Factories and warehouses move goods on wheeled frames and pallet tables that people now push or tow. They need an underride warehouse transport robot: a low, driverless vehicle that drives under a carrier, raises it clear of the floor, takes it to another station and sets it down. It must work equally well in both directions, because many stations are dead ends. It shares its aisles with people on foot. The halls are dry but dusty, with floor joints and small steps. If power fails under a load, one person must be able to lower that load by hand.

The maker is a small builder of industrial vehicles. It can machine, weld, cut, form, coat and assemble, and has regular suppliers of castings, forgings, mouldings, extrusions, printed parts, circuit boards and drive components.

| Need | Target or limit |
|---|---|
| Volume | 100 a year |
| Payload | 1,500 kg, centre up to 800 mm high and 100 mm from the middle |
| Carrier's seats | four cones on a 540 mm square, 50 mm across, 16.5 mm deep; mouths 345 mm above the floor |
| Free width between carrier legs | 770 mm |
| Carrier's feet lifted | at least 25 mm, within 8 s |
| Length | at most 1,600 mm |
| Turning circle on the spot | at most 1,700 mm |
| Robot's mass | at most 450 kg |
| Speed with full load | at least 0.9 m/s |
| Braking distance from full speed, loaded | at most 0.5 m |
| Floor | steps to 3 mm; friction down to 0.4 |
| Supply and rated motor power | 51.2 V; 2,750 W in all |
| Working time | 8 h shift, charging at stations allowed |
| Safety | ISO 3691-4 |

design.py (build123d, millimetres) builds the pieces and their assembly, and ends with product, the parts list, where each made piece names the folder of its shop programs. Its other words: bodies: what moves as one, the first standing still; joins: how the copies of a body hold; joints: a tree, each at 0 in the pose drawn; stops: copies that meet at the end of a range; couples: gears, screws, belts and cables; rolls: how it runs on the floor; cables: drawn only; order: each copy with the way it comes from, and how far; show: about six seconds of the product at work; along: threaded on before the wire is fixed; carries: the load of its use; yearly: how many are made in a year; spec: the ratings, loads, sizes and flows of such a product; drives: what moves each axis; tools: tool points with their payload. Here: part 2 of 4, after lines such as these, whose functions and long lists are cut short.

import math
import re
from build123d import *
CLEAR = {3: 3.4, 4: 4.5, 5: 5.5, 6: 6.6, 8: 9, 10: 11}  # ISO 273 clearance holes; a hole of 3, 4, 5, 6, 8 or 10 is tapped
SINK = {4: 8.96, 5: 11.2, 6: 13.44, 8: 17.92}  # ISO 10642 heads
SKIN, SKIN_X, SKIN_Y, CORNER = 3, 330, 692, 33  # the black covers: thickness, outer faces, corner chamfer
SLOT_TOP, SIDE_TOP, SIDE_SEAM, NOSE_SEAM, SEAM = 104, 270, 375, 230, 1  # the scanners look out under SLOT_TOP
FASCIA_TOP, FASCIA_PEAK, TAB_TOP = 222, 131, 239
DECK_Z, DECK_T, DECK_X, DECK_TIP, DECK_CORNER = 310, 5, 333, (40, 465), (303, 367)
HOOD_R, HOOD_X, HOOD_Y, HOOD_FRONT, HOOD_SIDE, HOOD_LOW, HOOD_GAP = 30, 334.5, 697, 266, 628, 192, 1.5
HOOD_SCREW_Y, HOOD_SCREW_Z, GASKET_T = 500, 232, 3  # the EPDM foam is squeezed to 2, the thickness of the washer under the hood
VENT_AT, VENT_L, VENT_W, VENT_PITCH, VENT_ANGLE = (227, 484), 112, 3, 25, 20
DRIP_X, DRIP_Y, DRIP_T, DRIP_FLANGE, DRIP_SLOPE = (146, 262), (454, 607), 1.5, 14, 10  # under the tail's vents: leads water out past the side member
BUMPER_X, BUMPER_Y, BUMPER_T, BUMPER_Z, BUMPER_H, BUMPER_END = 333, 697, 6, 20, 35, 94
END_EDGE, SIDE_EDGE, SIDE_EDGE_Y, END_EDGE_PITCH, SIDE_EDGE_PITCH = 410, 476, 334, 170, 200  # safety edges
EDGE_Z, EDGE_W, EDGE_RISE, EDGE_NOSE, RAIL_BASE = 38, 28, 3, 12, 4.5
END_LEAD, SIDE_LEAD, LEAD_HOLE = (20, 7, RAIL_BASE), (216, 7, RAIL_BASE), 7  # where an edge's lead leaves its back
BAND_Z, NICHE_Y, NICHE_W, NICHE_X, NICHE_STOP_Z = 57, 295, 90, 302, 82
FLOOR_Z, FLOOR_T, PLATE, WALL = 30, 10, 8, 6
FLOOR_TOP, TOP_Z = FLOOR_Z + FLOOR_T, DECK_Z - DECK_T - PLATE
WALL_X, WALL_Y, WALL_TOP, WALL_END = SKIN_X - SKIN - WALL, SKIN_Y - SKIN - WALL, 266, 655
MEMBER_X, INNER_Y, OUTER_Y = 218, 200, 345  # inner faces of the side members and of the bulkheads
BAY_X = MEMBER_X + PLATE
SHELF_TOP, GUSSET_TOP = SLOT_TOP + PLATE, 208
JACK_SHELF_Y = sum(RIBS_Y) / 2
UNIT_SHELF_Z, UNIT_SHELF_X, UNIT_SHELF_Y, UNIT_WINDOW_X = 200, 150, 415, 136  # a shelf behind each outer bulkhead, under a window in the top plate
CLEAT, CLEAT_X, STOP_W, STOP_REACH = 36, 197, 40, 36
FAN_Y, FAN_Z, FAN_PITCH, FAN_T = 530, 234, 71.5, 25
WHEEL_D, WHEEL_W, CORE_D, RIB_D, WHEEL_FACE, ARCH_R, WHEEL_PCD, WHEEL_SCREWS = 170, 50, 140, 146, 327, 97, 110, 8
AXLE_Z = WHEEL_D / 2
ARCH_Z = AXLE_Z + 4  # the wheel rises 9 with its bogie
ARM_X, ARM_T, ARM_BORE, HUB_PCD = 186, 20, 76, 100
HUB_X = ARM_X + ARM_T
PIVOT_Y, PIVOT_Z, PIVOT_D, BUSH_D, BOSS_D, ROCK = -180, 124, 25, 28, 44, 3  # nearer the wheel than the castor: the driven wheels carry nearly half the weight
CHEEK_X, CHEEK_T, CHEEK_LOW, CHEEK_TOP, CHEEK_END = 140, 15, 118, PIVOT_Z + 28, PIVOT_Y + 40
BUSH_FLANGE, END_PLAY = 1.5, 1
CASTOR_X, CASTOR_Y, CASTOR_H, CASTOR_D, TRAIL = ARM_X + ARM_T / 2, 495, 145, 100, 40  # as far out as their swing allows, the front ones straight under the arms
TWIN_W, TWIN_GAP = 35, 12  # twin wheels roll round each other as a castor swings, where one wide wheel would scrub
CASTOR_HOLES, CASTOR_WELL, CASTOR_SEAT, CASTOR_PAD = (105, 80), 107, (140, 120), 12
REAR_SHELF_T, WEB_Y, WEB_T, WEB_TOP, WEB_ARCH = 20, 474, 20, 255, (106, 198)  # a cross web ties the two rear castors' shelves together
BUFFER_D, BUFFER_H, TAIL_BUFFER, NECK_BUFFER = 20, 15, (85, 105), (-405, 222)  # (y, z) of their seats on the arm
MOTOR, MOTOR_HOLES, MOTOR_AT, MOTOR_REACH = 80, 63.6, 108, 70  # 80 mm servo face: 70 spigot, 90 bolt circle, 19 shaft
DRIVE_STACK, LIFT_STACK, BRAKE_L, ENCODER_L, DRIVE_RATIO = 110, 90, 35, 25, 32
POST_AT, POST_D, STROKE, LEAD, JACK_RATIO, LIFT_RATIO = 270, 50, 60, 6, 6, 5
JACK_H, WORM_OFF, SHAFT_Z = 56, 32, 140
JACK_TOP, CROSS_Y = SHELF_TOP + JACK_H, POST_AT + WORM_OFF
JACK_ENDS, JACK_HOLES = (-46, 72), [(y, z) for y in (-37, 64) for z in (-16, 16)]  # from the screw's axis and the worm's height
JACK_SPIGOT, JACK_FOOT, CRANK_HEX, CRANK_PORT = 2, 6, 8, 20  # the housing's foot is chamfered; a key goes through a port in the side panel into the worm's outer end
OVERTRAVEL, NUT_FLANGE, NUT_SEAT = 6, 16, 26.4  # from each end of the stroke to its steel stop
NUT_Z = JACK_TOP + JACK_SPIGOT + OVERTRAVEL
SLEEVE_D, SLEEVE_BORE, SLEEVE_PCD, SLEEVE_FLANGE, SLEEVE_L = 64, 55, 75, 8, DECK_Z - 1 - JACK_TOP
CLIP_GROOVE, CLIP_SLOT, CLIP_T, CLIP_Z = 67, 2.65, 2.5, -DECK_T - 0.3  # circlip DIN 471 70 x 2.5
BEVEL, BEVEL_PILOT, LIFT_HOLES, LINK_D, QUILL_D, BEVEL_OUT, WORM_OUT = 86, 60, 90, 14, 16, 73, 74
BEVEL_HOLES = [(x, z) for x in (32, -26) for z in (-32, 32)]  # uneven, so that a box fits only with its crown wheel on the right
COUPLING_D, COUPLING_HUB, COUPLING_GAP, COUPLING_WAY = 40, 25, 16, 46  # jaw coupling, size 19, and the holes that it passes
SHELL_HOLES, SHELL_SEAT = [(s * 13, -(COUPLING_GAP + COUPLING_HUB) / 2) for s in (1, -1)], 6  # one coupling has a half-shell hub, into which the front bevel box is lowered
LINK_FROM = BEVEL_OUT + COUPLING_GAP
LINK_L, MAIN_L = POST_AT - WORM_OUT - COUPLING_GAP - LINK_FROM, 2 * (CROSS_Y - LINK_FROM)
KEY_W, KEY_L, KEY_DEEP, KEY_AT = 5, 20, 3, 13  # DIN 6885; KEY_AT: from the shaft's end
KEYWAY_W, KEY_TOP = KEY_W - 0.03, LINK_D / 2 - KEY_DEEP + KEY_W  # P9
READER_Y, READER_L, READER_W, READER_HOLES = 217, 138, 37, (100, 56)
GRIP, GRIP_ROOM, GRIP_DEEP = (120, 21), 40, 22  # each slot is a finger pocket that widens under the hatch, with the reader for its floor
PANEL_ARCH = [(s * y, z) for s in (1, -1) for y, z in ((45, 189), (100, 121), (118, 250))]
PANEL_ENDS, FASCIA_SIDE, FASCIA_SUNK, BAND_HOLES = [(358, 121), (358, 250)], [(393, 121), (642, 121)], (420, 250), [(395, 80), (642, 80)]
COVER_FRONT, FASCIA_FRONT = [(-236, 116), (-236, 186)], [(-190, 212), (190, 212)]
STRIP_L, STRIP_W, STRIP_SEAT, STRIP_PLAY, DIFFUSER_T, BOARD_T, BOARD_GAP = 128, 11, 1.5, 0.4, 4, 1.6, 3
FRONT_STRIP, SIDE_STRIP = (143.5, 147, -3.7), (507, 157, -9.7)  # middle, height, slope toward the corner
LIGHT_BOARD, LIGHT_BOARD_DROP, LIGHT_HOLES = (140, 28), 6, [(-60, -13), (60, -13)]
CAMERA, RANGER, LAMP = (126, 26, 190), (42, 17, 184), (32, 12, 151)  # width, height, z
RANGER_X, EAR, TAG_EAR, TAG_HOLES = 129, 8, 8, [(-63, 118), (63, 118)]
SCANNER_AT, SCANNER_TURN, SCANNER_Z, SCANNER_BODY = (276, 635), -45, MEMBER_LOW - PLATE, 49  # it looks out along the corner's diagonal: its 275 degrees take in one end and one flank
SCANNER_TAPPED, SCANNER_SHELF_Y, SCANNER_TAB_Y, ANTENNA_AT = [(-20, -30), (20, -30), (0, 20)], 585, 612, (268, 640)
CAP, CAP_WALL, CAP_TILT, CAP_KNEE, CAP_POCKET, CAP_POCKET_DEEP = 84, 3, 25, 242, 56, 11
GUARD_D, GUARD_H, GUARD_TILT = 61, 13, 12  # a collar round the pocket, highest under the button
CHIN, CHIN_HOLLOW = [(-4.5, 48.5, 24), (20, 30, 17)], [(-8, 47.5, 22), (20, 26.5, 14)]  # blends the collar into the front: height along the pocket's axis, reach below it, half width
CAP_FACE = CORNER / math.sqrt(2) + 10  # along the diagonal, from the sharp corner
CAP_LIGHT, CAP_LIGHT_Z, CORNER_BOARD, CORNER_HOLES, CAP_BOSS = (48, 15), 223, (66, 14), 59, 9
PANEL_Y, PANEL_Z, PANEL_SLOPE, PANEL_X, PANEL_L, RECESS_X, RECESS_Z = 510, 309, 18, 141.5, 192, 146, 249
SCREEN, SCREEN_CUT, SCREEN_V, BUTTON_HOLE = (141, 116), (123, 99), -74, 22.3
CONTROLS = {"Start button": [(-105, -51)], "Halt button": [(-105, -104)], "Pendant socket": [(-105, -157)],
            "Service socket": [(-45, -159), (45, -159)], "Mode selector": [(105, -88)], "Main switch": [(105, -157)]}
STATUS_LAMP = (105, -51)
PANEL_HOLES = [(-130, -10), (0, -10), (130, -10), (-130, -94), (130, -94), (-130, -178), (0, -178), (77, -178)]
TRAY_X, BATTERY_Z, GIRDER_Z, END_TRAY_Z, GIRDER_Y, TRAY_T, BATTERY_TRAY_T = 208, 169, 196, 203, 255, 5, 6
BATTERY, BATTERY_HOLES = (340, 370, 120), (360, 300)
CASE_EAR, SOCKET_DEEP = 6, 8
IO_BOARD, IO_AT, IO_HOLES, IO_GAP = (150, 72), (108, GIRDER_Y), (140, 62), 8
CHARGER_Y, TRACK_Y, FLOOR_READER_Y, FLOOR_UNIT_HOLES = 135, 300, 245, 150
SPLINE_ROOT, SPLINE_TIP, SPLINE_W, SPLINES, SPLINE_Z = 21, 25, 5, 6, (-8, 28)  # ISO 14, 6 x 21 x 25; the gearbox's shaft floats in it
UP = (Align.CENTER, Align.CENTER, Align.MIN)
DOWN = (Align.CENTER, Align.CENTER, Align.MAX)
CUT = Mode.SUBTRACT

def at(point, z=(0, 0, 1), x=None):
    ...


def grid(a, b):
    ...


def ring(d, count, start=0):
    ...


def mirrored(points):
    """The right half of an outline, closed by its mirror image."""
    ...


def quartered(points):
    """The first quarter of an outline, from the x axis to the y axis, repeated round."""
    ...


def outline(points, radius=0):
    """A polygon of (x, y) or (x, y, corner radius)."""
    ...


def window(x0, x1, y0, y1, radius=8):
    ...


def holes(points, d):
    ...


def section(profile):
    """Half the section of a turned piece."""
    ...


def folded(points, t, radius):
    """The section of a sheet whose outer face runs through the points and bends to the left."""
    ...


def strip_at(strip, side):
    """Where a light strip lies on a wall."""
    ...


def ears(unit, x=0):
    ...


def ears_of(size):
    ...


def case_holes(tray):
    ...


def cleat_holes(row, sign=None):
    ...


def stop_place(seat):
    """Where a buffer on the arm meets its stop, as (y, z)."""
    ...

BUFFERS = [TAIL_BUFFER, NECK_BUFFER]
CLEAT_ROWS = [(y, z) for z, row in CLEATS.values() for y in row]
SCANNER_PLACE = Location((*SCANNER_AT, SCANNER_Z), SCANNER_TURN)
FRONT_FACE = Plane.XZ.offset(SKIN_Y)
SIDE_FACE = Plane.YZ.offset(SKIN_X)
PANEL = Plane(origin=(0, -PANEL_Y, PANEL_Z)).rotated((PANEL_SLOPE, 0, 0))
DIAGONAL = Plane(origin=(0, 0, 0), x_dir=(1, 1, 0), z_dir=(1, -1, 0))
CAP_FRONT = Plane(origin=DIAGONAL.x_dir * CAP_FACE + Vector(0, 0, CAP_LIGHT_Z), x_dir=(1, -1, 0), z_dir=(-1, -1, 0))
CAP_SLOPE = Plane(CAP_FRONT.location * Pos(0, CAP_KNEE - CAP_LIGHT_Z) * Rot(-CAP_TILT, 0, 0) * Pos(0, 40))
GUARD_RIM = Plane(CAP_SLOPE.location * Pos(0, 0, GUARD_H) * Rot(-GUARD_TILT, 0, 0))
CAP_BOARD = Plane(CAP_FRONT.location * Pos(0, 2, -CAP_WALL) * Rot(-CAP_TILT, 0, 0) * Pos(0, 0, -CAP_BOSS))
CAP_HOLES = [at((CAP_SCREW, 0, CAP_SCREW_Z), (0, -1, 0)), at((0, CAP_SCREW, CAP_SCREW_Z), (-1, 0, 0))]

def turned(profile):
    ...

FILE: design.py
def make_tail_hood():
    flat_x, flat_y, knee, seam = HOOD_X - HOOD_R, HOOD_Y - HOOD_R, DECK_Z - HOOD_R, DECK_CORNER[1] + HOOD_GAP
    with BuildPart() as hood:
        with BuildSketch(Plane.XY.offset(DECK_Z)):
            add(outline(mirrored([(HOOD_FRONT, -flat_y), (flat_x, -HOOD_SIDE), (flat_x, -seam), (DECK_TIP[0], -DECK_TIP[1] - HOOD_GAP)])))
            with Locations(*[Location((s * VENT_AT[0], -VENT_AT[1] - k * VENT_PITCH, 0), s * VENT_ANGLE) for s in (1, -1) for k in range(5)]):
                SlotOverall(VENT_L, VENT_W, mode=CUT)
        extrude(amount=-SKIN)
        with BuildSketch(Plane.XY.offset(knee)):
            add(window(-HOOD_FRONT, HOOD_FRONT, -HOOD_Y, SKIN - HOOD_Y, 0))
        revolve(axis=Axis((0, -flat_y, knee), (-1, 0, 0)), revolution_arc=90)
        with BuildSketch(Plane.XZ.offset(HOOD_Y)):
            add(outline(mirrored([(0, HOOD_LOW + 16), (228, HOOD_LOW), (HOOD_FRONT, HOOD_LOW, 2), (HOOD_FRONT, knee)])))
        extrude(amount=-SKIN)
        for s in (1, -1):
            with BuildSketch(Plane.XY.offset(knee)):
                add(window(s * HOOD_X, s * (HOOD_X - SKIN), -HOOD_SIDE, -seam, 0))
            revolve(axis=Axis((s * flat_x, 0, knee), (0, -s, 0)), revolution_arc=90)
            with BuildSketch(Plane.YZ.offset(s * HOOD_X)):
                add(outline([(-HOOD_SIDE, knee), (-HOOD_SIDE, HOOD_LOW, 2), (-598, HOOD_LOW + 2), (-381, 225, 4), (-seam, 268), (-seam, knee)]))
            extrude(amount=-s * SKIN)
        with Locations((0, -HOOD_SCREW_Y, DECK_Z), at((0, -HOOD_Y, HOOD_SCREW_Z), (0, -1, 0))):
            CounterSinkHole(CLEAR[4] / 2, SINK[4] / 2, depth=SKIN + 1, counter_sink_angle=90)
    return hood.part


def make_nose_hood():
    with BuildPart() as hood:
        add(make_tail_hood())
        with BuildSketch(Plane.XY.offset(RECESS_Z)):
            add(window(-RECESS_X, RECESS_X, -HOOD_Y - 5, -PANEL_Y, 0))
        extrude(amount=DECK_Z, mode=CUT)
    return hood.part


def make_drip_plate():
    root, edge = DRIP_X[0] + DRIP_FLANGE, DRIP_X[1]
    with BuildPart() as plate:
        extrude(Plane.XZ * folded([(edge, (root - edge) * math.tan(math.radians(DRIP_SLOPE))), (root, 0), (DRIP_X[0], 0)], DRIP_T, DRIP_T), amount=(DRIP_Y[1] - DRIP_Y[0]) / 2, both=True)
    return plate.part


def make_hood_gasket():
    with BuildPart() as gasket:
        with BuildSketch():
            add(outline(mirrored([(DECK_TIP[0], -468), (296, -373), (296, -384), (DECK_TIP[0], -479)]), 1))
        extrude(amount=GASKET_T)
    return gasket.part


def corner_sheet(start, end):
    """The plan of a cover that runs from the front round the right corner."""
    return folded([start, (SKIN_X - CORNER, -SKIN_Y), (SKIN_X, CORNER - SKIN_Y), (SKIN_X, -end)], SKIN, SKIN)


def corner_cover(start):
    """A cover with its flank: cut down for the corner cap, with the side light and its screw holes."""
    with BuildPart() as cover:
        extrude(Plane.XY.offset(SLOT_TOP) * corner_sheet((start, -SKIN_Y), SIDE_SEAM + SEAM / 2), amount=WALL_TOP - SLOT_TOP)
        with Locations((SKIN_X, -SKIN_Y, GUSSET_TOP - 0.5)):
            Box(2 * CAP + 2, 2 * CAP + 2, WALL_TOP, align=UP, mode=CUT)
        with BuildSketch(SIDE_FACE):
            with Locations(strip_at(SIDE_STRIP, -1)):
                SlotOverall(STRIP_L + STRIP_PLAY, STRIP_W + STRIP_PLAY)
            add(holes([(-y, z) for y, z in FASCIA_SIDE], CLEAR[5]))
        extrude(amount=-SKIN, mode=CUT)
        with Locations(SIDE_FACE * Pos(-FASCIA_SUNK[0], FASCIA_SUNK[1])):
            CounterSinkHole(CLEAR[4] / 2, SINK[4] / 2, depth=SKIN + 1, counter_sink_angle=90)
    return cover.part


def make_fascia():
    with BuildPart() as fascia:
        add(corner_cover(SEAM / 2 - NOSE_SEAM))
        with BuildSketch(FRONT_FACE):
            add(outline(mirrored([(0, FASCIA_PEAK), (220, SLOT_TOP)])))
            add(outline(mirrored([(12, TAB_TOP, 4), (12, FASCIA_TOP), (260, FASCIA_TOP), (260, DECK_Z)])))
            for (w, h, z), x, r in ((CAMERA, 0, 11), (RANGER, RANGER_X, 2), (RANGER, -RANGER_X, 2), (LAMP, 0, 4)):
                add(window(x - w / 2, x + w / 2, z - h / 2, z + h / 2, r))
            with Locations(strip_at(FRONT_STRIP, 1), strip_at(FRONT_STRIP, -1)):
                SlotOverall(STRIP_L + STRIP_PLAY, STRIP_W + STRIP_PLAY)
            add(holes([(0, HOOD_SCREW_Z)], CLEAR[4]))
        extrude(amount=-SKIN, mode=CUT)
        with Locations(*[FRONT_FACE * Pos(p) for p in FASCIA_FRONT]):
            CounterSinkHole(CLEAR[4] / 2, SINK[4] / 2, depth=SKIN + 1, counter_sink_angle=90)
    return fascia.part


def make_scanner_cover():
    with BuildPart() as cover:
        add(mirror(corner_cover(NOSE_SEAM + SEAM / 2), Plane.YZ, mode=Mode.PRIVATE))
        with BuildSketch(FRONT_FACE):
            add(window(-260, 0, GUSSET_TOP - 0.5, DECK_Z, 0))
            add(holes(COVER_FRONT, CLEAR[5]))
        extrude(amount=-SKIN, mode=CUT)
    return cover.part


def make_band():
    corner = Plane(origin=(SKIN_X, CORNER - SKIN_Y, 0), x_dir=(1, 1, 0), z_dir=(1, -1, 0))
    tip, top = corner.from_local_coords((-38, 0)), SLOT_TOP - 0.5
    with BuildPart() as band:
        extrude(Plane.XY.offset(BAND_Z) * folded([(tip.X, tip.Y), (SKIN_X, CORNER - SKIN_Y), (SKIN_X, -NICHE_Y - NICHE_W / 2)], SKIN, SKIN), amount=top - BAND_Z)
        extrude(corner * outline([(-40, BAND_Z), (-8, BAND_Z), (-38, top - 4), (-40, top - 4)]), amount=-SKIN, mode=CUT)
        with Locations(*[SIDE_FACE * Pos(-y, z) for y, z in BAND_HOLES]):
            CounterSinkHole(CLEAR[4] / 2, SINK[4] / 2, depth=SKIN + 1, counter_sink_angle=90)
    return band.part


def make_side_panel():
    with BuildPart() as panel:
        extrude(Plane.XZ * folded([(SKIN_X, SLOT_TOP), (SKIN_X, SIDE_TOP), (SKIN_X - 24, SIDE_TOP + 24)], SKIN, SKIN), amount=SIDE_SEAM - SEAM / 2, both=True)
        with BuildSketch(SIDE_FACE):
            add(holes([(0, ARCH_Z)], 2 * ARCH_R))
            add(holes(PANEL_ARCH + [(s * y, z) for s in (1, -1) for y, z in PANEL_ENDS], CLEAR[5]))
            add(holes([(-CROSS_Y, SHAFT_Z)], CRANK_PORT))  # on a jack's worm, to lower a load by hand; a plug closes it
        extrude(amount=-SKIN, mode=CUT)
    return panel.part


def cap_block(inset, reach):
    """Square under the hood's two shoulders, cut off across the corner."""
    top, face, lean = DECK_Z - SKIN - 1 - inset, CAP_FACE + inset, math.tan(math.radians(CAP_TILT))
    side = outline([(inset, GUSSET_TOP), (reach, GUSSET_TOP), (reach, top), (inset, top, HOOD_R - SKIN - inset)])
    ledge = [(face - 10, GUSSET_TOP), (face - 10, GUSSET_TOP + 1.2), (face, GUSSET_TOP + 3)] if not inset else [(face, GUSSET_TOP)]
    with BuildPart() as solid:
        extrude(Plane.XZ * side, amount=-reach)
        extrude(Plane.YZ * side, amount=reach, mode=Mode.INTERSECT)
        extrude(DIAGONAL * outline(ledge + [(face, CAP_KNEE), (face + (DECK_Z - CAP_KNEE) * lean, DECK_Z), (2 * reach, DECK_Z), (2 * reach, GUSSET_TOP)]),
                amount=(reach - 1.5) / math.sqrt(2), both=True, mode=Mode.INTERSECT)
    return solid.part


def cap_chin(sections):
    with BuildPart() as chin:
        loft([CAP_SLOPE.offset(height) * window(-half, half, -reach, -10, 3) for height, reach, half in sections])
    return chin.part


def chin_hollow():
    with BuildPart() as hollow:
        add(cap_chin(CHIN_HOLLOW))
        with Locations(CAP_SLOPE.offset(-2)):
            Cone(GUARD_D / 2, GUARD_D / 2 + 0.5, 2 * GUARD_H, align=UP, mode=CUT)
        split(bisect_by=GUARD_RIM.offset(-CAP_WALL), keep=Keep.BOTTOM)
    return hollow.part


def cap_guard():
    with BuildPart() as guard:
        with Locations(CAP_SLOPE.offset(-2)):
            Cone(GUARD_D / 2, GUARD_D / 2 - 0.5, 2 * GUARD_H, align=UP)
        add(cap_chin(CHIN))
        split(bisect_by=GUARD_RIM, keep=Keep.BOTTOM)
    return guard.part


def cap_pocket():
    floor, top = -CAP_POCKET_DEEP, 2 * GUARD_H
    return CAP_SLOPE * turned([(0, top), (CAP_POCKET + 0.6, top), (CAP_POCKET - 1, floor), (BUTTON_HOLE, floor), (BUTTON_HOLE, floor - CAP_WALL), (0, floor - CAP_WALL)])


def cap_window():
    with BuildPart() as opening:
        with BuildSketch(CAP_FRONT):
            SlotOverall(CAP_LIGHT[0] + 0.3, CAP_LIGHT[1] + 0.3)
        extrude(amount=-CAP_WALL - 1)
    return opening.part


def make_corner_cap():
    with BuildPart() as cap:
        add(cap_block(0, CAP))
        add(cap_guard())
        add(cap_block(CAP_WALL, CAP + 5), mode=CUT)
        add(chin_hollow(), mode=CUT)
        with Locations(CAP_SLOPE.offset(-2)):  # the pocket's wall
            Cone(GUARD_D / 2 - 0.5, GUARD_D / 2, CAP_POCKET_DEEP + CAP_WALL - 2, align=DOWN)
        add(cap_pocket(), mode=CUT)
        with Locations(CAP_BOARD), GridLocations(CORNER_HOLES, 0, 2, 1):  # bosses for the board
            Cone(2.9, 3.2, CAP_BOSS + 1.6, align=UP)
            Cylinder(1.15, CAP_BOSS - 0.4, align=UP, mode=CUT)
        add(cap_window(), mode=CUT)
        with Locations(*CAP_HOLES):
            CounterSinkHole(CLEAR[4] / 2, SINK[4] / 2, depth=CAP_WALL, counter_sink_angle=90)
    return cap.part


def diffuser(length, width):
    with BuildPart() as pane:
        with BuildSketch():
            SlotOverall(length, width)
        extrude(amount=DIFFUSER_T)
    return pane.part


def make_diffuser():
    return diffuser(STRIP_L, STRIP_W)


def make_corner_diffuser():
    return diffuser(*CAP_LIGHT)


def edge_places():
    """The six safety edges on the bumpers: the two ends first."""
    return ([at((0, s * BUMPER_Y, EDGE_Z), (0, s, 0), (-s, 0, 0)) for s in (-1, 1)],
            [at((sx * BUMPER_X, sy * SIDE_EDGE_Y, EDGE_Z), (sx, 0, 0), (0, sx, 0)) for sy in (-1, 1) for sx in (1, -1)])


def edge_screws():
    ends, sides = edge_places()
    return [p * Pos(k * pitch, -EDGE_RISE, RAIL_BASE) for places, pitch in ((ends, END_EDGE_PITCH), (sides, SIDE_EDGE_PITCH)) for p in places for k in (-1, 0, 1)]


def edge_leads():
    return [p * Pos(lead) for places, lead in zip(edge_places(), (END_LEAD, SIDE_LEAD)) for p in places]


def make_bumper():
    half = [(BUMPER_X - 32, -BUMPER_Y), (BUMPER_X, 32 - BUMPER_Y), (BUMPER_X, -BUMPER_END)]
    with BuildPart() as bumper:
        extrude(Plane.XY.offset(BUMPER_Z) * folded([(-x, y) for x, y in half[::-1]] + half, BUMPER_T, 8), amount=BUMPER_H)
        for places, d in ((edge_screws(), CLEAR[5]), (edge_leads(), LEAD_HOLE)):
            with Locations(*[p for p in places if p.position.Y < 0]):
                Cylinder(d / 2, BUMPER_T + RAIL_BASE + 1, align=DOWN, mode=CUT)
    return bumper.part


RAIL_STEM, RAIL_HEAD, RAIL_LIP = 11.5, 12.3, 2.5  # a flat T that lies wholly behind the rubber
RAIL = mirrored([(RAIL_STEM, 0), (RAIL_STEM, RAIL_LIP), (RAIL_HEAD, RAIL_LIP), (RAIL_HEAD, RAIL_LIP + 1), (RAIL_HEAD - 1, RAIL_BASE)])


def edge_rail(length, pitch, lead):
    with BuildPart() as rail:
        extrude(Plane.YZ * outline(RAIL), amount=length / 2, both=True)
        with Locations(*[(k * pitch, -EDGE_RISE, RAIL_BASE) for k in (-1, 0, 1)]):
            CounterSinkHole(CLEAR[5] / 2, SINK[5] / 2, counter_sink_angle=90)
        with Locations(lead):
            Hole(CLEAR[4] / 2)
    return rail.part


def make_end_rail():
    return edge_rail(END_EDGE, END_EDGE_PITCH, END_LEAD)


def make_side_rail():
    return edge_rail(SIDE_EDGE, SIDE_EDGE_PITCH, SIDE_LEAD)


def safety_edge(length):
    with BuildPart() as edge:
        lip = [(RAIL_HEAD + 0.1, RAIL_BASE), (RAIL_HEAD + 0.1, RAIL_LIP), (RAIL_STEM + 0.1, RAIL_LIP), (RAIL_STEM + 0.1, 1.6), (RAIL_HEAD + 0.3, 0.5)]  # snaps over the rail's head
        extrude(Plane.YZ * outline(mirrored(lip + [(EDGE_W / 2, 0.5), (EDGE_W / 2, RAIL_BASE + 2), (EDGE_W / 2 - 2, EDGE_NOSE, 4)])), amount=length / 2 - 1, both=True)
    return edge.part


# ---------------------------------------------------------------- control panel
def make_control_panel():
    with BuildPart() as panel:
        with BuildSketch():
            add(window(-PANEL_X, PANEL_X, -PANEL_L, -1.5, 1))
            with Locations((0, SCREEN_V)):
                Rectangle(*SCREEN_CUT, mode=CUT)
            add(holes([p for points in CONTROLS.values() for p in points], BUTTON_HOLE), mode=CUT)
            add(holes([STATUS_LAMP], 8.2), mode=CUT)
            add(holes(PANEL_HOLES, CLEAR[4]), mode=CUT)
        extrude(amount=-SKIN)
    return panel.part


def make_panel_frame():
    with BuildPart() as frame:
        with BuildSketch():
            add(window(-PANEL_X - 1, PANEL_X + 1, -185, -3, 0))
            add(window(-133, 133, -177, -14, 3), mode=CUT)
            add(holes(PANEL_HOLES, 13))
            add(holes(PANEL_HOLES, 4), mode=CUT)
        extrude(amount=TRAY_T)
    return frame.part


def make_panel_cheek():
    foot, back, front = END_TRAY_Z + TRAY_T, -PANEL_Y - 0.5, 0.5 + SKIN - HOOD_Y
    with BuildPart() as cheek:
        with BuildSketch():
            add(outline([(back, DECK_Z), (front, DECK_Z, HOOD_R - 2), (front, 242), (-668, 230), (-668, foot), (-585, foot), (-570, 262, 20), (back, 292)]))
        extrude(amount=SKIN)
    return cheek.part


# ---------------------------------------------------------------- trays and boards
def tray(y0, y1, fixing, tapped, windows=(), t=TRAY_T):
    with BuildPart() as plate:
        with BuildSketch():
            add(window(-TRAY_X, TRAY_X, y0, y1, 6))
            add(holes(fixing, CLEAR[6]), mode=CUT)
            for d, points in tapped.items():
                add(holes(points, d), mode=CUT)
            for sides in windows:
                add(window(*sides), mode=CUT)
        extrude(amount=t)
    return plate.part


def make_battery_tray():
    return tray(-192, 192, cleat_holes("battery"), {6: grid(*BATTERY_HOLES)}, [(s * 30, s * 140, -130, 130, 15) for s in (1, -1)], BATTERY_TRAY_T)


def make_front_tray():
    return tray(-GIRDER_Y - 42, 42 - GIRDER_Y, cleat_holes("girder", -1), {4: case_holes("front")})


def make_rear_tray():
    return tray(GIRDER_Y - 42, GIRDER_Y + 42, cleat_holes("girder", 1), {4: case_holes("rear"), 3: [(IO_AT[0] + x, IO_AT[1] + y) for x, y in grid(*IO_HOLES)]})


def make_power_tray():
    return tray(514, 678, cleat_holes("tail"), {4: case_holes("tail")})


def make_panel_carrier():
    return tray(-674, -578, cleat_holes("nose"), {}, [(-132, 132, -700, -600)])


def board(size, points, drop=0):
    with BuildPart() as plate:
        with BuildSketch():
            with Locations((0, -drop)):
                Rectangle(*size)
            add(holes(points, 3.2), mode=CUT)
        extrude(amount=BOARD_T)
    return plate.part


def make_light_board():
    return board(LIGHT_BOARD, LIGHT_HOLES, LIGHT_BOARD_DROP)


def make_corner_board():
    return board(CORNER_BOARD, [(s * CORNER_HOLES / 2, 0) for s in (1, -1)])


def make_distribution_board():
    return board(IO_BOARD, grid(*IO_HOLES))


# ---------------------------------------------------------------- bought: fasteners, bearings, seals
def screw(head, d, length, key, top):
    """A socket screw: its head as (diameter, z) from the shank upward."""
    with BuildPart() as part:
        revolve(section([(0, -length), (0.8 * d, -length), (d, 0.1 * d - length), *head, (0, top)]), Axis.Z)
        with BuildSketch(Plane.XY.offset(top)):
            RegularPolygon(key / 2, 6, major_radius=False)
        extrude(amount=-0.4 * d, mode=CUT)
    return part.part


def cap_screw(d, length):  # ISO 4762
    head, key = {3: (5.5, 2.5), 4: (7, 3), 5: (8.5, 4), 6: (10, 5), 8: (13, 6), 10: (16, 8)}[d]
    return screw([(d, 0), (head, 0), (head, 0.9 * d), (0.9 * head, d)], d, length, key, d)


def button_screw(d, length):  # ISO 7380
    head, top, key = {4: (7.6, 2.2, 2.5), 5: (9.5, 2.75, 3), 6: (10.5, 3.3, 4)}[d]
    return screw([(d, 0), (head, 0), (head, 0.15 * top), (0.9 * head, 0.4 * top), (0.45 * head, top)], d, length, key, top)


def flush_screw(d, length):  # ISO 10642
    return screw([(d, (d - SINK[d]) / 2), (SINK[d], 0)], d, length, {4: 2.5, 5: 3, 6: 4, 8: 5}[d], 0)


SCREWS = {  # screws in metal, the sensors' threads, posts and pin tips are set with medium thread locker
    "Keeper screw": ("ISO4762", 6, 20), "Carrier screw": ("ISO4762", 8, 25), "Gearbox screw": ("ISO4762", 8, 45), "Wheel screw": ("ISO10642", 8, 20),
    "Motor screw": ("ISO4762", 6, 20), "Castor screw": ("ISO4762", 10, 16), "Jack bolt": ("ISO4762", 8, 100), "Guide screw": ("ISO4762", 6, 16),
    "Sleeve screw": ("ISO4762", 6, 20), "Bevel screw": ("ISO10642", 6, 20), "Lift screw": ("ISO4762", 8, 18), "Deck screw": ("ISO10642", 5, 12),
    "Large deck screw": ("ISO10642", 6, 12), "Hatch screw": ("ISO10642", 5, 12), "Insert screw": ("ISO10642", 4, 10), "Hood screw": ("ISO10642", 4, 16),
    "Side screw": ("ISO7380", 5, 8), "Sunk screw": ("ISO10642", 4, 8), "Light screw": ("ISO4762", 3, 10), "Cap screw": ("ISO10642", 4, 8),
    "Bumper screw": ("ISO10642", 5, 20), "Panel screw": ("ISO7380", 4, 8), "Sensor screw": ("ISO4762", 4, 8), "Tag screw": ("ISO7380", 4, 12),
    "Scanner screw": ("ISO4762", 6, 16), "Fan screw": ("ISO4762", 4, 35), "Floor screw": ("ISO7380", 5, 12), "Tray screw": ("ISO7380", 6, 12),
    "Battery screw": ("ISO4762", 6, 10), "Case screw": ("ISO4762", 4, 8), "Board screw": ("ISO4762", 3, 14), "Shell screw": ("ISO4762", 6, 16),
}


def fastener(name):
    standard, d, length = SCREWS[name]
    return {"ISO4762": cap_screw, "ISO7380": button_screw, "ISO10642": flush_screw}[standard](d, length)


def tapping_screw():
    return screw([(2.9, 0), (5.5, 0), (5.5, 1.4), (3.6, 2.4)], 2.9, 9.5, 1.6, 2.4)


def make_lock_nut():  # ISO 7040 M6
    flats, body, top = 10, 5.2, 7
    with BuildPart() as nut:
        with BuildSketch():
            RegularPolygon(flats / 2, 6, major_radius=False)
        extrude(amount=body)
        Cylinder(0.48 * flats, top, align=UP)
        Cylinder(3, top, align=UP, mode=CUT)
    return nut.part


def tube(outer, bore, length, z=0):
    return turned([(outer, z), (outer, z + length), (bore, z + length), (bore, z)])


def make_bearing_cup():  # 32008: 40 x 68 x 19
    return turned([(66, 0), (68, 1), (68, 14.5), (63.6, 14.5), (56.5, 0)])


def make_bearing_cone():
    with BuildPart() as cone:
        revolve(section([(40, 0), (45.8, 0), (45.8, 2.5), (44.3, 2.5), (49.2, 15.4), (53.8, 15.4), (53.8, 19), (42, 19), (40, 18)]), Axis.Z)
        with Locations(*[Rot(0, 0, 360 * k / 22) * Pos(27, 0, 8.9) * Rot(0, 12.36, 0) for k in range(22)]):
            Cone(3.13, 3.47, 12.9)
    return cone.part


def make_hub_nut():
    """Turned by the four holes in its face, and locked by the four screws between them, which close its slit."""
    with BuildPart() as nut:
        revolve(section([(40, 0), (57, 0), (58, 0.5), (58, 9), (44, 9), (44, 11), (58, 11), (58, 21.5), (57, 22), (40, 22)]), Axis.Z)
        extrude(holes(ring(49, 4, 45), 4.3), amount=7, mode=CUT)
        with BuildSketch():
            with PolarLocations(24.5, 4):
                Circle(3.8)
                Circle(3.5, mode=CUT)
                RegularPolygon(1.5, 6, major_radius=False)
        extrude(amount=2.5, mode=CUT)
    return nut.part

def make_collar_clip():  # DIN 471
    inner, lug, band = CLIP_GROOVE / 2, 8.1, 6.6
    with BuildPart() as clip:
        with BuildSketch():
            with Locations((0, 0.2 * band)):
                Circle(inner + 0.8 * band)
            add(window(-9.85, 9.85, -inner - lug, -inner / 2, 0))
            Circle(inner + lug, mode=Mode.INTERSECT)
            Circle(inner, mode=CUT)
            add(window(-3.85, 3.85, -2 * inner, 0, 0), mode=CUT)
            add(holes([(-6.85, -38), (6.85, -38)], 3), mode=CUT)
        extrude(amount=CLIP_T)
    return clip.part


def make_hub_seal():
    return turned([(71, 0), (72, 0.5), (72, 8), (50.6, 8), (50, 7), (50, 2), (56, 2), (56, 6), (68, 6), (68, 0)])


def make_pivot_bush():
    return turned([(PIVOT_D, -20), (BUSH_D - 0.7, -20), (BUSH_D, -19), (BUSH_D, 0), (35, 0), (35, BUSH_FLANGE), (PIVOT_D + 2, BUSH_FLANGE), (PIVOT_D, 0.5)])


def make_buffer():
    return turned([(0, -12), (6, -12), (6, 0), (BUFFER_D, 0), (BUFFER_D, BUFFER_H), (0, BUFFER_H)])


def make_grommet():
    return turned([(3.4, 0), (LEAD_HOLE, 0), (LEAD_HOLE, -BUMPER_T), (7.6, -BUMPER_T - 0.2), (6, -BUMPER_T - 2), (3.4, -BUMPER_T - 2)])


def make_port_plug():
    barb = -SKIN - 0.1
    return turned([(0, 1.2), (CRANK_PORT + 2, 1.2), (CRANK_PORT + 4, 0), (CRANK_PORT - 0.2, 0), (CRANK_PORT - 0.2, barb), (CRANK_PORT + 0.8, barb - 0.4),
                   (CRANK_PORT - 1, barb - 3), (CRANK_PORT - 2.4, barb - 3), (CRANK_PORT - 2.4, 0), (0, 0)])


def make_key():
    with BuildPart() as key:
        with BuildSketch():
            SlotOverall(KEY_L, KEY_W)
        extrude(amount=KEY_W)
    return key.part


def coupling(slit_hubs):
    """Two keyed hubs with an elastic spider between their jaws."""
    gap, end = COUPLING_GAP / 2, COUPLING_GAP / 2 + COUPLING_HUB
    half = [(19, gap), (LINK_D, gap), (LINK_D, end - 0.5), (LINK_D + 1, end), (COUPLING_D - 1, end), (COUPLING_D, end - 0.5), (COUPLING_D, gap),
            (COUPLING_D - 4, gap), (COUPLING_D - 4, gap - 2), (COUPLING_D, gap - 2)]
    with BuildPart() as body:
        revolve(section(half + [(d, -z) for d, z in reversed(half)]), Axis.Z)
        Box(KEY_TOP + 0.3, KEY_W + 0.03, 2 * end, align=(Align.MIN, Align.CENTER, Align.CENTER), mode=CUT)
        for z in (s * (end - 6) for s in slit_hubs):
            with Locations((0, 0, z)):
                Box(1.5, COUPLING_D, 12, align=(Align.CENTER, Align.MIN, Align.CENTER), mode=CUT)
            extrude(Plane.YZ.offset(6) * holes([(13, z)], 10), amount=COUPLING_D, mode=CUT)
    return body.part


def make_split_coupling():
    with BuildPart() as body:
        add(coupling([1]))
        with Locations((0, 0, -COUPLING_GAP / 2)):
            Box(COUPLING_D, COUPLING_D, COUPLING_D, align=(Align.MIN, Align.CENTER, Align.MAX), mode=CUT)
        extrude(Plane.YZ * holes(SHELL_HOLES, 6), amount=-COUPLING_D, mode=CUT)
    return body.part


def make_coupling_shell():
    with BuildPart() as shell:
        add(coupling([]))
        with Locations((0.5, 0, -COUPLING_GAP / 2 - 0.5)):
            Box(COUPLING_D, COUPLING_D, COUPLING_D, align=(Align.MIN, Align.CENTER, Align.MAX), mode=Mode.INTERSECT)
        extrude(Plane.YZ * holes(SHELL_HOLES, CLEAR[6]), amount=COUPLING_D, mode=CUT)
        extrude(Plane.YZ.offset(SHELL_SEAT) * holes(SHELL_HOLES, 10.5), amount=COUPLING_D, mode=CUT)
    return shell.part


# ---------------------------------------------------------------- bought: motors, gearing, castors
def servo_stator(stack):
    with BuildPart() as stator:
        with BuildSketch():
            RectangleRounded(MOTOR, MOTOR, 4)
            add(holes(grid(MOTOR_HOLES, MOTOR_HOLES), CLEAR[6]), mode=CUT)
        extrude(amount=-10)
        with BuildSketch(Plane.XY.offset(-10)):
            add(outline(quartered([(40, 24), (24, 24), (24, 40)]), 2))
            Circle(35)
        extrude(amount=10 - stack)
        Cylinder(34.97, 3, align=UP)
        with Locations((0, 48, 20 - stack)):
            Box(24, 16, 26)  # power socket
        with Locations((0, 0, -18)):
            Cylinder(25, stack - 30, align=DOWN, mode=CUT)
        Cylinder(9.6, 3 * stack, mode=CUT)
    return stator.part


def servo_rotor(stack):
    end = -stack - BRAKE_L - 12
    with BuildPart() as rotor:
        revolve(section([(0, 35), (18, 35), (19, 34.5), (19, -18.1), (49, -18.1), (49, 12.1 - stack), (19, 12.1 - stack), (19, end), (0, end)]), Axis.Z)
        with BuildSketch(Plane.XZ):
            with Locations((0, 19)):
                SlotOverall(25, 6, rotation=90)
        extrude(amount=-12)
    return rotor.part


def make_brake():
    with BuildPart() as brake:
        revolve(section([(19.2, 0), (76, 0), (76, -8), (72, -8), (72, -11), (76, -11), (76, -BRAKE_L), (19.2, -BRAKE_L)]), Axis.Z)
        with Locations((0, 42, -17)):
            Box(18, 16, 10)  # its own socket
    return brake.part


def make_encoder():
    with BuildPart() as encoder:
        revolve(section([(19.2, 0), (70, 0), (70, 4 - ENCODER_L), (62, -ENCODER_L), (0, -ENCODER_L), (0, -13), (19.2, -13)]), Axis.Z)
        with Locations((0, 40, -11)):
            Box(18, 16, 16)  # a signal socket in one flank
    return encoder.part


def motor_seat(plane):
    """The face of a gearbox that takes the motor: spigot recess, four M6 and the room for the input sleeve."""
    with BuildPart() as room:
        with Locations(plane):
            Cylinder(35, 4, align=DOWN)
            Cylinder(16.1, 38.1, align=DOWN)
            with Locations(*grid(MOTOR_HOLES, MOTOR_HOLES)):
                Cylinder(3, 14, align=DOWN)
    return room.part


def gearbox_input(reach):
    with BuildPart() as sleeve:
        revolve(section([(19, -5), (32, -5), (32, -38), (16, -38), (16, -reach), (0, -reach), (0, -35.5), (19, -35.5)]), Axis.Z)
        with Locations((0, 0, -5)):
            Box(6, 12.3, 30, align=(Align.CENTER, Align.MIN, Align.MAX), mode=CUT)
    return sleeve.part


def shaft_key(d, length, middle):
    """The parallel key that a bought shaft comes with."""
    with BuildPart() as key:
        with BuildSketch(Plane.YZ):
            with Locations((0, middle)):
                SlotOverall(length, KEY_W, rotation=90)
        extrude(amount=d / 2 + KEY_W - KEY_DEEP)
    return key.part


def make_drive_output():
    with BuildPart() as shaft:
        revolve(section([(0, -MOTOR_AT - 15), (22, -MOTOR_AT - 15), (22, 7), (SPLINE_ROOT - 0.4, 8), (SPLINE_ROOT - 0.4, 43), (SPLINE_ROOT - 2.4, 44), (0, 44)]), Axis.Z)
        with BuildSketch(Plane.XY.offset(10)):
            with PolarLocations(0, SPLINES // 2, angular_range=180):
                Rectangle(SPLINE_TIP - 0.4, SPLINE_W - 0.2)
        extrude(amount=32)
    return shaft.part


def make_drive_gearbox():
    seat = Plane(origin=(MOTOR_REACH, 0, -MOTOR_AT), z_dir=(1, 0, 0))
    with BuildPart() as case:
        with BuildSketch():
            RectangleRounded(90, 90, 8)
            add(holes(ring(HUB_PCD, 4, 45), 8), mode=CUT)
        extrude(amount=-16)
        Cylinder(ARM_BORE / 2 - 0.02, 5, align=UP)
        Cylinder(40, MOTOR_AT, align=DOWN)
        with BuildSketch(Plane.XY.offset(-MOTOR_AT)):
            RectangleRounded(84, 84, 8)
        extrude(amount=42, both=True)
        with BuildSketch(seat):
            RectangleRounded(MOTOR, MOTOR, 4)
        extrude(amount=-30)
        add(motor_seat(seat), mode=CUT)
        with Locations(seat):
            Cylinder(8.1, MOTOR_REACH, align=DOWN, mode=CUT)
        with Locations((0, 0, 5)):
            Cylinder(11.1, MOTOR_AT + 20.1, align=DOWN, mode=CUT)
    return case.part


def make_lift_gearbox():
    seat = Plane(origin=(0, 0, -90), z_dir=(0, 0, -1))
    with BuildPart() as case:
        with BuildSketch():
            RectangleRounded(110, 110, 8)
            add(holes(grid(LIFT_HOLES, LIFT_HOLES), CLEAR[8]), mode=CUT)
        extrude(amount=-10)
        Cylinder(BEVEL_PILOT / 2 - 0.02, PLATE + 4, align=UP)  # through the bulkhead, into the bevel box's pilot
        Cylinder(39, 80, align=DOWN)
        with BuildSketch(seat):
            add(outline(quartered([(MOTOR / 2, 34), (34, MOTOR / 2)])))
        extrude(amount=-20)
        add(motor_seat(seat), mode=CUT)
        Cylinder(8.1, 120, mode=CUT)
        with Locations((0, 0, -23.9)):
            Cylinder(29, 24.2, align=DOWN, mode=CUT)
    return case.part


def make_lift_output():
    with BuildPart() as shaft:
        revolve(section([(0, -24), (QUILL_D, -24), (QUILL_D, 33.5), (QUILL_D - 1, 34), (0, 34)]), Axis.Z)
        add(shaft_key(QUILL_D, 18, 23))
        revolve(section([(0, -24), (56, -24), (56, -48), (16.4, -48), (16.4, -32), (0, -32)]), Axis.Z)  # planet carrier
    return shaft.part


def make_bevel_box():
    """Four ways: a through shaft along x with the crown wheel, a hollow pinion on +y and a solid one on -y."""
    with BuildPart() as case:
        Box(BEVEL, BEVEL, BEVEL)
        chamfer(case.edges(), 3)
        Box(56.2, 56.2, 56.2, mode=CUT)
        Cylinder(LINK_D / 2 + 0.1, BEVEL, rotation=(0, 90, 0), mode=CUT)
        Cylinder(LINK_D / 2 + 0.1, BEVEL, rotation=(90, 0, 0), mode=CUT)
        face = Plane.XZ.offset(-BEVEL / 2)
        extrude(face * holes([(0, 0)], 26.2), amount=20, mode=CUT)
        extrude(face * holes([(0, 0)], BEVEL_PILOT), amount=4.5, mode=CUT)
        extrude(face * holes(BEVEL_HOLES, 6), amount=14, mode=CUT)
    return case.part


BEVEL_GEAR = [(28, 14.3), (48, 24.3), (42, 28)]


def shaft_end(out):
    return [(LINK_D, out - math.copysign(0.5, out)), (LINK_D - 1, out), (0, out)]


def make_bevel_quill():
    with BuildPart() as quill:
        revolve(section([(QUILL_D, 14.3), *BEVEL_GEAR, (26, 28), (26, 38), (QUILL_D + 2, 38), (QUILL_D, 37)]), Axis.Z)
        Box(QUILL_D / 2 + 2.3, KEY_W + 0.03, BEVEL, align=(Align.MIN, Align.CENTER, Align.MIN), mode=CUT)
    return quill.part


def make_bevel_pinion():
    with BuildPart() as pinion:
        revolve(section([(0, 14.3), *BEVEL_GEAR, (LINK_D, 28), *shaft_end(BEVEL_OUT)]), Axis.Z)
        add(shaft_key(LINK_D, KEY_L, BEVEL_OUT - KEY_AT))
    return pinion.part


def make_bevel_shaft():
    with BuildPart() as shaft:
        revolve(section([*shaft_end(-BEVEL_OUT)[::-1], (LINK_D, 14.3), *BEVEL_GEAR, (LINK_D, 28), *shaft_end(BEVEL_OUT)]), Axis.Z)
        for s in (1, -1):
            add(shaft_key(LINK_D, KEY_L, s * (BEVEL_OUT - KEY_AT)))
    return shaft.part


def make_jack_worm():
    outer = BAY_X - POST_AT
    with BuildPart() as worm:
        revolve(section([(0, outer), (LINK_D, outer), (LINK_D, -14), (20, -14), (20, 14), (LINK_D, 14), *shaft_end(WORM_OUT)]), Axis.Z)
        add(shaft_key(LINK_D, KEY_L, WORM_OUT - KEY_AT))
        with BuildSketch(Plane.XY.offset(outer)):
            RegularPolygon(CRANK_HEX / 2, 6, major_radius=False)
        extrude(amount=12, mode=CUT)
    return worm.part


def make_jack_housing():
    """The worm goes in from either side: versions A and B."""
    half, worm_z = POST_AT - BAY_X, SHAFT_Z - SHELF_TOP
    with BuildPart() as case:
        with BuildSketch():
            add(window(-half, half, *JACK_ENDS, 0))
        extrude(amount=JACK_H)
        chamfer(case.edges().group_by(Axis.Z)[0], JACK_FOOT)
        extrude(window(-half, half, *JACK_ENDS, 4), amount=JACK_H, mode=Mode.INTERSECT)
        Cylinder(SLEEVE_BORE / 2 - 0.05, JACK_H + JACK_SPIGOT, align=UP)
        with Locations((0, 0, 11.9)):
            Cylinder(24.2, 32.2, align=UP, mode=CUT)
            Cylinder(15.2, JACK_H, align=UP, mode=CUT)
        with Locations((0, WORM_OFF, worm_z)):
            Cylinder(LINK_D / 2 + 0.1, 2 * half, rotation=(0, 90, 0), mode=CUT)
            Cylinder(10.5, 28.2, rotation=(0, 90, 0), mode=CUT)
        extrude(Plane.XY.offset(JACK_H) * holes(ring(SLEEVE_PCD, 4, 45), 6), amount=-13, mode=CUT)
        extrude(Plane.YZ * holes([(y, worm_z + z) for y, z in JACK_HOLES], CLEAR[8]), amount=half, both=True, mode=CUT)
    return case.part


def make_jack_screw():  # Tr30x6, with its worm wheel and thrust bearing
    return turned([(0, 12), (48, 12), (48, 19), (43.6, 23), (43.6, 33), (48, 37), (48, 44), (30, 44), (30, 155), (26, 157), (0, 157)])


def make_jack_nut():
    with BuildPart() as nut:
        revolve(section([(30.2, 0), (54, 0), (54, NUT_FLANGE), (40, NUT_FLANGE), (40, NUT_FLANGE + 13), (38, NUT_FLANGE + 14), (30.2, NUT_FLANGE + 14)]), Axis.Z)
        with Locations(at((0, -NUT_SEAT, NUT_FLANGE / 2), (0, -1, 0))):
            Box(NUT_FLANGE, NUT_FLANGE, 2, align=UP, mode=CUT)
            Cylinder(3, 12, align=DOWN, mode=CUT)
    return nut.part


def make_castor_plate():
    with BuildPart() as plate:
        with BuildSketch():
            RectangleRounded(135, 110, 10)
            add(holes(grid(*CASTOR_HOLES), CLEAR[10]), mode=CUT)
        extrude(amount=-6)
        Cylinder(45, 18, align=DOWN)
        with Locations((0, 0, -4)):
            Cylinder(12.1, 14, align=DOWN, mode=CUT)
    return plate.part


def make_castor_fork():
    axle, end = CASTOR_D / 2 - CASTOR_H, TWIN_GAP / 2 + TWIN_W + 0.2
    with BuildPart() as fork:
        revolve(section([(0, -4.1), (24, -4.1), (24, -18.1), (90, -18.1), (90, -30), (0, -30)]), Axis.Z)
        extrude(Plane.YZ * outline([(-38, -30), (38, -30), (TRAIL + 26, axle - 20, 16), (TRAIL - 14, axle - 20, 16)]), amount=TWIN_GAP / 2 - 0.2, both=True)
        extrude(Plane.YZ * holes([(TRAIL, axle)], 20), amount=end, both=True)
        for s in (1, -1):
            extrude(Plane.YZ.offset(s * end) * holes([(TRAIL, axle)], 30), amount=3 * s)
    return fork.part


def make_castor_wheel():
    side = TWIN_W / 2
    half = [(20.1, side), (44, side), (48, 8), (74, 8), (78, side), (CASTOR_D - 6, side), (CASTOR_D, side - 3)]
    return turned(half + [(d, -z) for d, z in reversed(half)])


# ---------------------------------------------------------------- bought: controls, sensors, electrics
SHANK = [(0, -34), (20, -34), (20, -14), (22, -13), (22, 0)]  # 22 mm compact control with an M12 plug at its end


def make_push_button():
    return turned(SHANK + [(30, 0), (30, 6), (28, 7), (25, 7), (25, 6), (24, 6), (23, 7), (0, 7.5)])


def make_service_socket():
    return turned(SHANK + [(31, 0), (31, 4), (29, 5.5), (0, 6)])


def make_mode_selector():
    with BuildPart() as selector:
        revolve(section(SHANK + [(30, 0), (30, 6), (27, 8), (0, 8)]), Axis.Z)
        with BuildSketch(Plane.XY.offset(8)):
            RectangleRounded(28, 7, 2, rotation=45)
        extrude(amount=15, taper=4)
    return selector.part


def make_main_switch():
    with BuildPart() as switch:
        revolve(section(SHANK + [(34, 0), (34, 3), (31, 4), (29, 24), (34, 28), (34, 33), (31, 35), (20, 35), (20, 34), (0, 34)]), Axis.Z)
        with BuildSketch(Plane.XY.offset(27)):
            SlotOverall(44, 9)
        extrude(amount=6)
    return switch.part


def make_pendant_socket():
    with BuildPart() as socket:
        revolve(section(SHANK + [(22, 6), (24, 6), (24, 13), (22, 14), (0, 14)]), Axis.Z)
        with BuildSketch():
            RectangleRounded(32, 32, 4)
        extrude(amount=3)
        extrude(holes(grid(24, 24), 5), amount=4.5)
    return socket.part


def make_stop_body():
    return turned(SHANK + [(29.5, 0), (29.5, 10), (27, 11), (18.3, 11), (18.3, 5), (0, 5)])


def make_stop_head():
    with BuildPart() as head:
        revolve(Plane.XZ * outline([(0, 10), (9, 10), (9, 18), (20, 27, 2), (20, 38, 6), (0, 39)]), Axis.Z)
    return head.part


def make_sounder():
    return turned(SHANK + [(52, 0), (52, 22), (49, 24), (0, 24.5)])


def make_ring_nut():
    with BuildPart() as nut:
        revolve(section([(22, -SKIN), (28, -SKIN), (28, -SKIN - 6), (22, -SKIN - 6)]), Axis.Z)
        with PolarLocations(14, 6):
            Box(2, 3, 30, mode=CUT)
    return nut.part


def make_status_lamp():
    return turned([(0, -22), (8, -22), (8, 0), (10, 0), (10, 1.5), (6, 4), (0, 5)])


def make_touch_panel():
    with BuildPart() as screen:
        with BuildSketch():
            RectangleRounded(*SCREEN, 4)
        extrude(amount=4)
        chamfer(screen.edges().group_by(Axis.Z)[-1], 1)
        Box(SCREEN_CUT[0] - 1, SCREEN_CUT[1] - 1, 33, align=DOWN)
        with BuildSketch(Plane.XY.offset(4)):
            RectangleRounded(SCREEN[0] - 9, SCREEN[1] - 9, 2)
        extrude(amount=-1, mode=CUT)
        with Locations((0, 0, -14)), GridLocations(SCREEN_CUT[0] - 1, 0, 2, 1):
            Box(8, 12, 6, mode=CUT)  # the clamps hook in here
    return screen.part


def make_touch_glass():
    with BuildPart() as glass:
        with BuildSketch(Plane.XY.offset(3)):
            RectangleRounded(SCREEN[0] - 9, SCREEN[1] - 9, 2)
        extrude(amount=1)
        with BuildSketch(Plane.XY.offset(4)):
            add(window(-48, 48, -14, 40, 1))
            with Locations((0, -31)), GridLocations(22, 0, 4, 1):
                RectangleRounded(16, 12, 2)
        extrude(amount=-0.4, mode=CUT)
    return glass.part


def make_screen_clamp():
    with BuildPart() as clamp:
        extrude(Plane.XZ * outline([(-4, -17), (10, -17), (10, -SKIN), (3, -SKIN), (3, -9), (0, -11), (-4, -11)]), amount=6, both=True)
    return clamp.part


def wall_unit(unit, deep, out, lenses):
    """A sensor that looks through the end wall and is screwed to its back by two ears."""
    w, h, _ = unit
    with BuildPart() as case:
        with BuildSketch(Plane.XY.offset(out)):
            RectangleRounded(w - 1, h - 1, 2)
        extrude(amount=-deep - out)
        with BuildSketch():
            SlotCenterToCenter(w + 2 * EAR, 11)
            add(holes(ears((w, h, 0)), CLEAR[4]), mode=CUT)
        extrude(amount=-3)
        extrude(Plane.XY.offset(out) * holes([(x, 0) for x in lenses], 0.45 * h), amount=-1.5, mode=CUT)
    return case.part


def make_tag_reader():
    with BuildPart() as reader:
        with BuildSketch(Plane.XY.offset(3)):
            add(window(-45, 45, 88, 119, 2))
        extrude(amount=-30)
        with BuildSketch():
            add(window(-70, 70, 111, 126, 3))
            add(holes(TAG_HOLES, 4), mode=CUT)
        extrude(amount=-TAG_EAR)
        with BuildSketch(Plane.XY.offset(3)):  # its window
            add(window(-42, 0, 91, 110, 1))
        extrude(amount=-0.8, mode=CUT)
    return reader.part


def make_scanner():
    """Hangs by its base; its field is centred on +y, and its lead leaves the square back."""
    with BuildPart() as scanner:
        with BuildSketch():
            Circle(42)
            add(window(-42, 42, -58, 0, 3))
        extrude(amount=-SCANNER_BODY)
        extrude(holes(SCANNER_TAPPED, 6), amount=-11, mode=CUT)
    return scanner.part


def make_scanner_hood():
    """The window, and the wider cap on its end."""
    return turned([(d, -SCANNER_BODY - z) for d, z in ((0, 0), (84, 0), (84, 6), (74, 52), (82, 52), (82, 56), (80, 56), (80, 58), (82, 58), (82, 61), (78, 63), (0, 63))])


def make_long_reader():
    with BuildPart() as reader:
        with BuildSketch(Plane.XY.offset(-GRIP_DEEP)):
            RectangleRounded(GRIP[0] - 0.6, GRIP[1] - 0.6, 1)
        extrude(amount=-18)
        with BuildSketch(Plane.XY.offset(-GRIP_DEEP - 3)):
            SlotOverall(142, 14)
            add(holes([(-66, 0), (66, 0)], CLEAR[3]), mode=CUT)
        extrude(amount=-2)
    return reader.part


def make_round_sensor():  # M8x1
    return turned([(0, 0), (8, 0), (8, -24), (6, -24), (6, -30), (0, -30)])


def floor_unit(pads, drop):
    """Goes up through the floor plate, and is screwed to its underside."""
    with BuildPart() as unit:
        with BuildSketch():
            RectangleRounded(122, 32, 3)
        extrude(amount=40)
        with BuildSketch():
            RectangleRounded(FLOOR_UNIT_HOLES + 16, 38, 4)
            add(holes([(s * FLOOR_UNIT_HOLES / 2, 0) for s in (1, -1)], CLEAR[5]), mode=CUT)
        extrude(amount=-3)
        with Locations((0, 0, -3)), GridLocations(60, 0, pads, 1):
            Box(44, 22, drop, align=DOWN)
    return unit.part


def make_fan():
    with BuildPart() as fan:
        with BuildSketch():
            RectangleRounded(80, 80, 4)
            Circle(38, mode=CUT)
            add(holes(grid(FAN_PITCH, FAN_PITCH), CLEAR[4]), mode=CUT)
        extrude(amount=FAN_T)
        with BuildSketch(Plane.XY, Plane.XY.offset(23)):  # finger guards on both faces
            for r in (31, 23.5):
                Circle(r + 1)
                Circle(r - 1, mode=CUT)
            Rectangle(78, 3)
            Rectangle(3, 78)
        extrude(amount=2)
        Cylinder(16, 23, align=UP)
        with Locations(*[Rot(0, 0, 360 * k / 7) * Pos(25, 0, 12.5) * Rot(40, 0, 0) for k in range(7)]):
            Box(21, 18, 1.2)
    return fan.part


def make_antenna():
    return turned([(0, -17), (6, -17), (6, 0), (30, 0), (30, 9), (26, 12), (0, 12)])


def make_battery():
    w, length, h = BATTERY
    with BuildPart() as battery:
        with BuildSketch():
            RectangleRounded(w, length, 6)
        extrude(amount=h)
        with BuildSketch():
            RectangleRounded(BATTERY_HOLES[0] + 18, BATTERY_HOLES[1] + 24, 6)
            add(holes(grid(*BATTERY_HOLES), CLEAR[6]), mode=CUT)
        extrude(amount=4)
        with Locations((0, 0, h)), GridLocations(240, 0, 2, 1):
            Box(36, 120, 36, mode=CUT)  # grips
        extrude(Plane.XZ.offset(-length / 2) * holes([(x, 103) for x in (85, 109, 133, 157)], 18), amount=-8)  # poles
        extrude(Plane.XZ.offset(length / 2) * holes([(-120, 103)], 14), amount=8)  # control socket
    return battery.part


def case(size):
    """An electrical unit with two ears, cooling ribs, and rows of keyed sockets on top."""
    length, w, h, pitch = size
    with BuildPart() as unit:
        with BuildSketch():
            RectangleRounded(length, w, 2)
        extrude(amount=h)
        with BuildSketch():
            RectangleRounded(length + 4 * CASE_EAR, min(w, 30), 3)
            add(holes(ears_of(size), CLEAR[4]), mode=CUT)
        extrude(amount=3)
        with Locations((0, 0, h / 2)), GridLocations(14, w, int(length // 20), 2):
            Box(6, 3, h - 14, mode=CUT)
        with BuildSketch(Plane.XY.offset(h)):
            with GridLocations(pitch, pitch, length // pitch, max(w // pitch, 1)):
                Circle(pitch / 4)
                Rectangle(pitch / 4 + 1.5, 2, align=(Align.MIN, Align.CENTER))
        extrude(amount=-SOCKET_DEEP, mode=CUT)
    return unit.part


# ---------------------------------------------------------------- where each copy stands
HERE, TURN, SIDES = Location(), Rot(0, 0, 180), (1, -1)  # right before left; the body repeats when turned half round


def twice(*places):
    return [*places, *[TURN * p for p in places]]


def on(places, points, z=0):
    return [p * Pos(*point[:2], z) for p in places for point in points]


def lengthwise(x):
    return Plane.YZ.offset(x).location


def crosswise(y):
    """A plate from y toward the nose."""
    return Plane.XZ.offset(-y).location


FLIP = Rot(180, 0, 0)
HUBS = [at((s * HUB_X, 0, AXLE_Z), (s, 0, 0), (0, -1, 0)) for s in SIDES]
DRIVE_MOTORS = [at((s * (ARM_X - MOTOR_AT), -MOTOR_REACH, AXLE_Z), (0, 1, 0), (-1, 0, 0)) for s in SIDES]
CASTORS = [Pos(s * CASTOR_X, y, CASTOR_H) for y in (-CASTOR_Y, CASTOR_Y) for s in SIDES]
PIVOTS = [at((s * (CHEEK_X + BUSH_FLANGE + END_PLAY / 2), PIVOT_Y, PIVOT_Z), (s, 0, 0), (0, 0, 1)) for s in SIDES]
CORNERS = [(1, 1), (-1, 1), (-1, -1), (1, -1)]  # the four posts: rear right, rear left, front left, front right
COLUMNS = twice(Pos(POST_AT, POST_AT), Pos(-POST_AT, POST_AT))
CROSS = [at((0, sy * CROSS_Y, SHAFT_Z), (sx, 0, 0), (0, 0, 1)) for sx, sy in CORNERS]
BOXES = [Pos(0, CROSS_Y, SHAFT_Z), Pos(0, -CROSS_Y, SHAFT_Z) * FLIP]  # rear, front
LINKS, MAIN = [p * Pos(0, 0, LINK_FROM) for p in CROSS], at((0, -MAIN_L / 2, SHAFT_Z), (0, 1, 0), (0, 0, 1))
SHAFTS = [(p, LINK_L) for p in LINKS] + [(MAIN, MAIN_L)]
*COUPLINGS, SPLIT = [p * Pos(0, 0, z) for p in LINKS for z in (-COUPLING_GAP / 2, LINK_L + COUPLING_GAP / 2)] + [MAIN * Pos(0, 0, z) for z in (MAIN_L + COUPLING_GAP / 2, -COUPLING_GAP / 2)]
WORMS, KEY_SEATS = [p * Pos(0, 0, POST_AT) * FLIP for p in CROSS], [p * at((0, -NUT_SEAT, NUT_Z + NUT_FLANGE / 2), (0, -1, 0)) for p in COLUMNS]
LIFT_BOX = at((0, OUTER_Y + PLATE, SHAFT_Z), (0, -1, 0), (0, 0, 1))
LIFT_MOTOR = at((0, OUTER_Y + PLATE + 90, SHAFT_Z), (0, -1, 0), (1, 0, 0))
END_WALLS, FLANKS = twice(crosswise(-WALL_Y)), twice(lengthwise(WALL_X))
STRIPS = [p * strip_at(strip, s) for walls, strip in ((END_WALLS, FRONT_STRIP), (FLANKS, SIDE_STRIP)) for p in walls for s in SIDES]
CAPS = [Pos(sx * SKIN_X, sy * SKIN_Y) * Rot(0, 0, 90 * k) for k, (sx, sy) in enumerate([(-1, -1), (1, -1), (1, 1), (-1, 1)])]
POCKETS = [p * CAP_SLOPE.offset(-CAP_POCKET_DEEP).location for p in CAPS]
CAP_BOARDS = [p * CAP_BOARD.location for p in CAPS]
STOPS = POCKETS[::2] + twice(at((NICHE_X, -NICHE_Y, NICHE_STOP_Z), (1, 0, 0)))
DESK = PANEL.location
SCANNERS = twice(SCANNER_PLACE)
FANS = [at((s * BAY_X, FAN_Y, FAN_Z), (s, 0, 0), (0, 1, 0)) for s in SIDES]
ANTENNA = Pos(-ANTENNA_AT[0], ANTENNA_AT[1], GUSSET_TOP)  # behind the plastic cap at the rear left
READERS = [Pos(0, -s * READER_Y, DECK_Z - DECK_T) for s in SIDES]
FLOOR_UNITS = [Pos(0, y, FLOOR_Z) for y in (CHARGER_Y, FLOOR_READER_Y, -TRACK_Y, TRACK_Y)]
TRAY_TOP = {"front": GIRDER_Z + TRAY_T, "rear": GIRDER_Z + TRAY_T, "tail": END_TRAY_Z + TRAY_T, "nose shelf": UNIT_SHELF_Z + PLATE, "tail shelf": UNIT_SHELF_Z + PLATE}
IO = Pos(*IO_AT, TRAY_TOP["rear"])
DECK = Pos(0, 0, DECK_Z)


def behind(walls, points):
    """Screws that go into a wall from inside, through ears 3 thick."""
    return [p * FLIP for p in on(walls, points, -3)]


AT = {
    "Floor": [Pos(0, 0, FLOOR_Z)],
    "Side member": [lengthwise(MEMBER_X), lengthwise(-BAY_X)],
    "Inner bulkhead": twice(crosswise(-INNER_Y)),
    "Front bulkhead": [crosswise(-OUTER_Y)], "Rear bulkhead": [TURN * crosswise(-OUTER_Y)], "Unit shelf": twice(Pos(0, 0, UNIT_SHELF_Z)),
    "Rib": twice(*[crosswise(y) for y in (-OUTER_Y, -INNER_Y, INNER_Y + PLATE, OUTER_Y + PLATE)]),
    "Jack shelf": twice(*[Pos((BAY_X + WALL_X) / 2, -s * JACK_SHELF_Y, SLOT_TOP) for s in SIDES]),
    "Pivot cheek": [lengthwise(CHEEK_X - CHEEK_T), lengthwise(-CHEEK_X)],
    "Cleat": [Pos(s * CLEAT_X, y, z) * Rot(0, 0, 90 - 90 * s) for s in SIDES for y, z in CLEAT_ROWS],
    "Bogie stop": [Pos(s * MEMBER_X, *place) * Rot(0, 0, 90 - 90 * s) for s in SIDES for place in map(stop_place, BUFFERS)],
    "Castor shelf": CASTORS[2:], "Cross web": [crosswise(WEB_Y + WEB_T / 2)],
    "Wheel wall": FLANKS, "Nose wall": FLANKS, "Scanner wall": FLANKS, "End wall": END_WALLS,
    "Slot wall": twice(Pos(314, 96, FLOOR_TOP) * Rot(0, 0, 7) * lengthwise(0)),
    "Stop niche": twice(Pos(NICHE_X, -NICHE_Y, FLOOR_TOP)),
    "Gusset": twice(Pos(0, 0, GUSSET_TOP - PLATE / 2) * FLIP, Pos(0, 0, GUSSET_TOP - PLATE / 2)),
    "Scanner shelf": twice(Pos(0, 0, SCANNER_Z)),
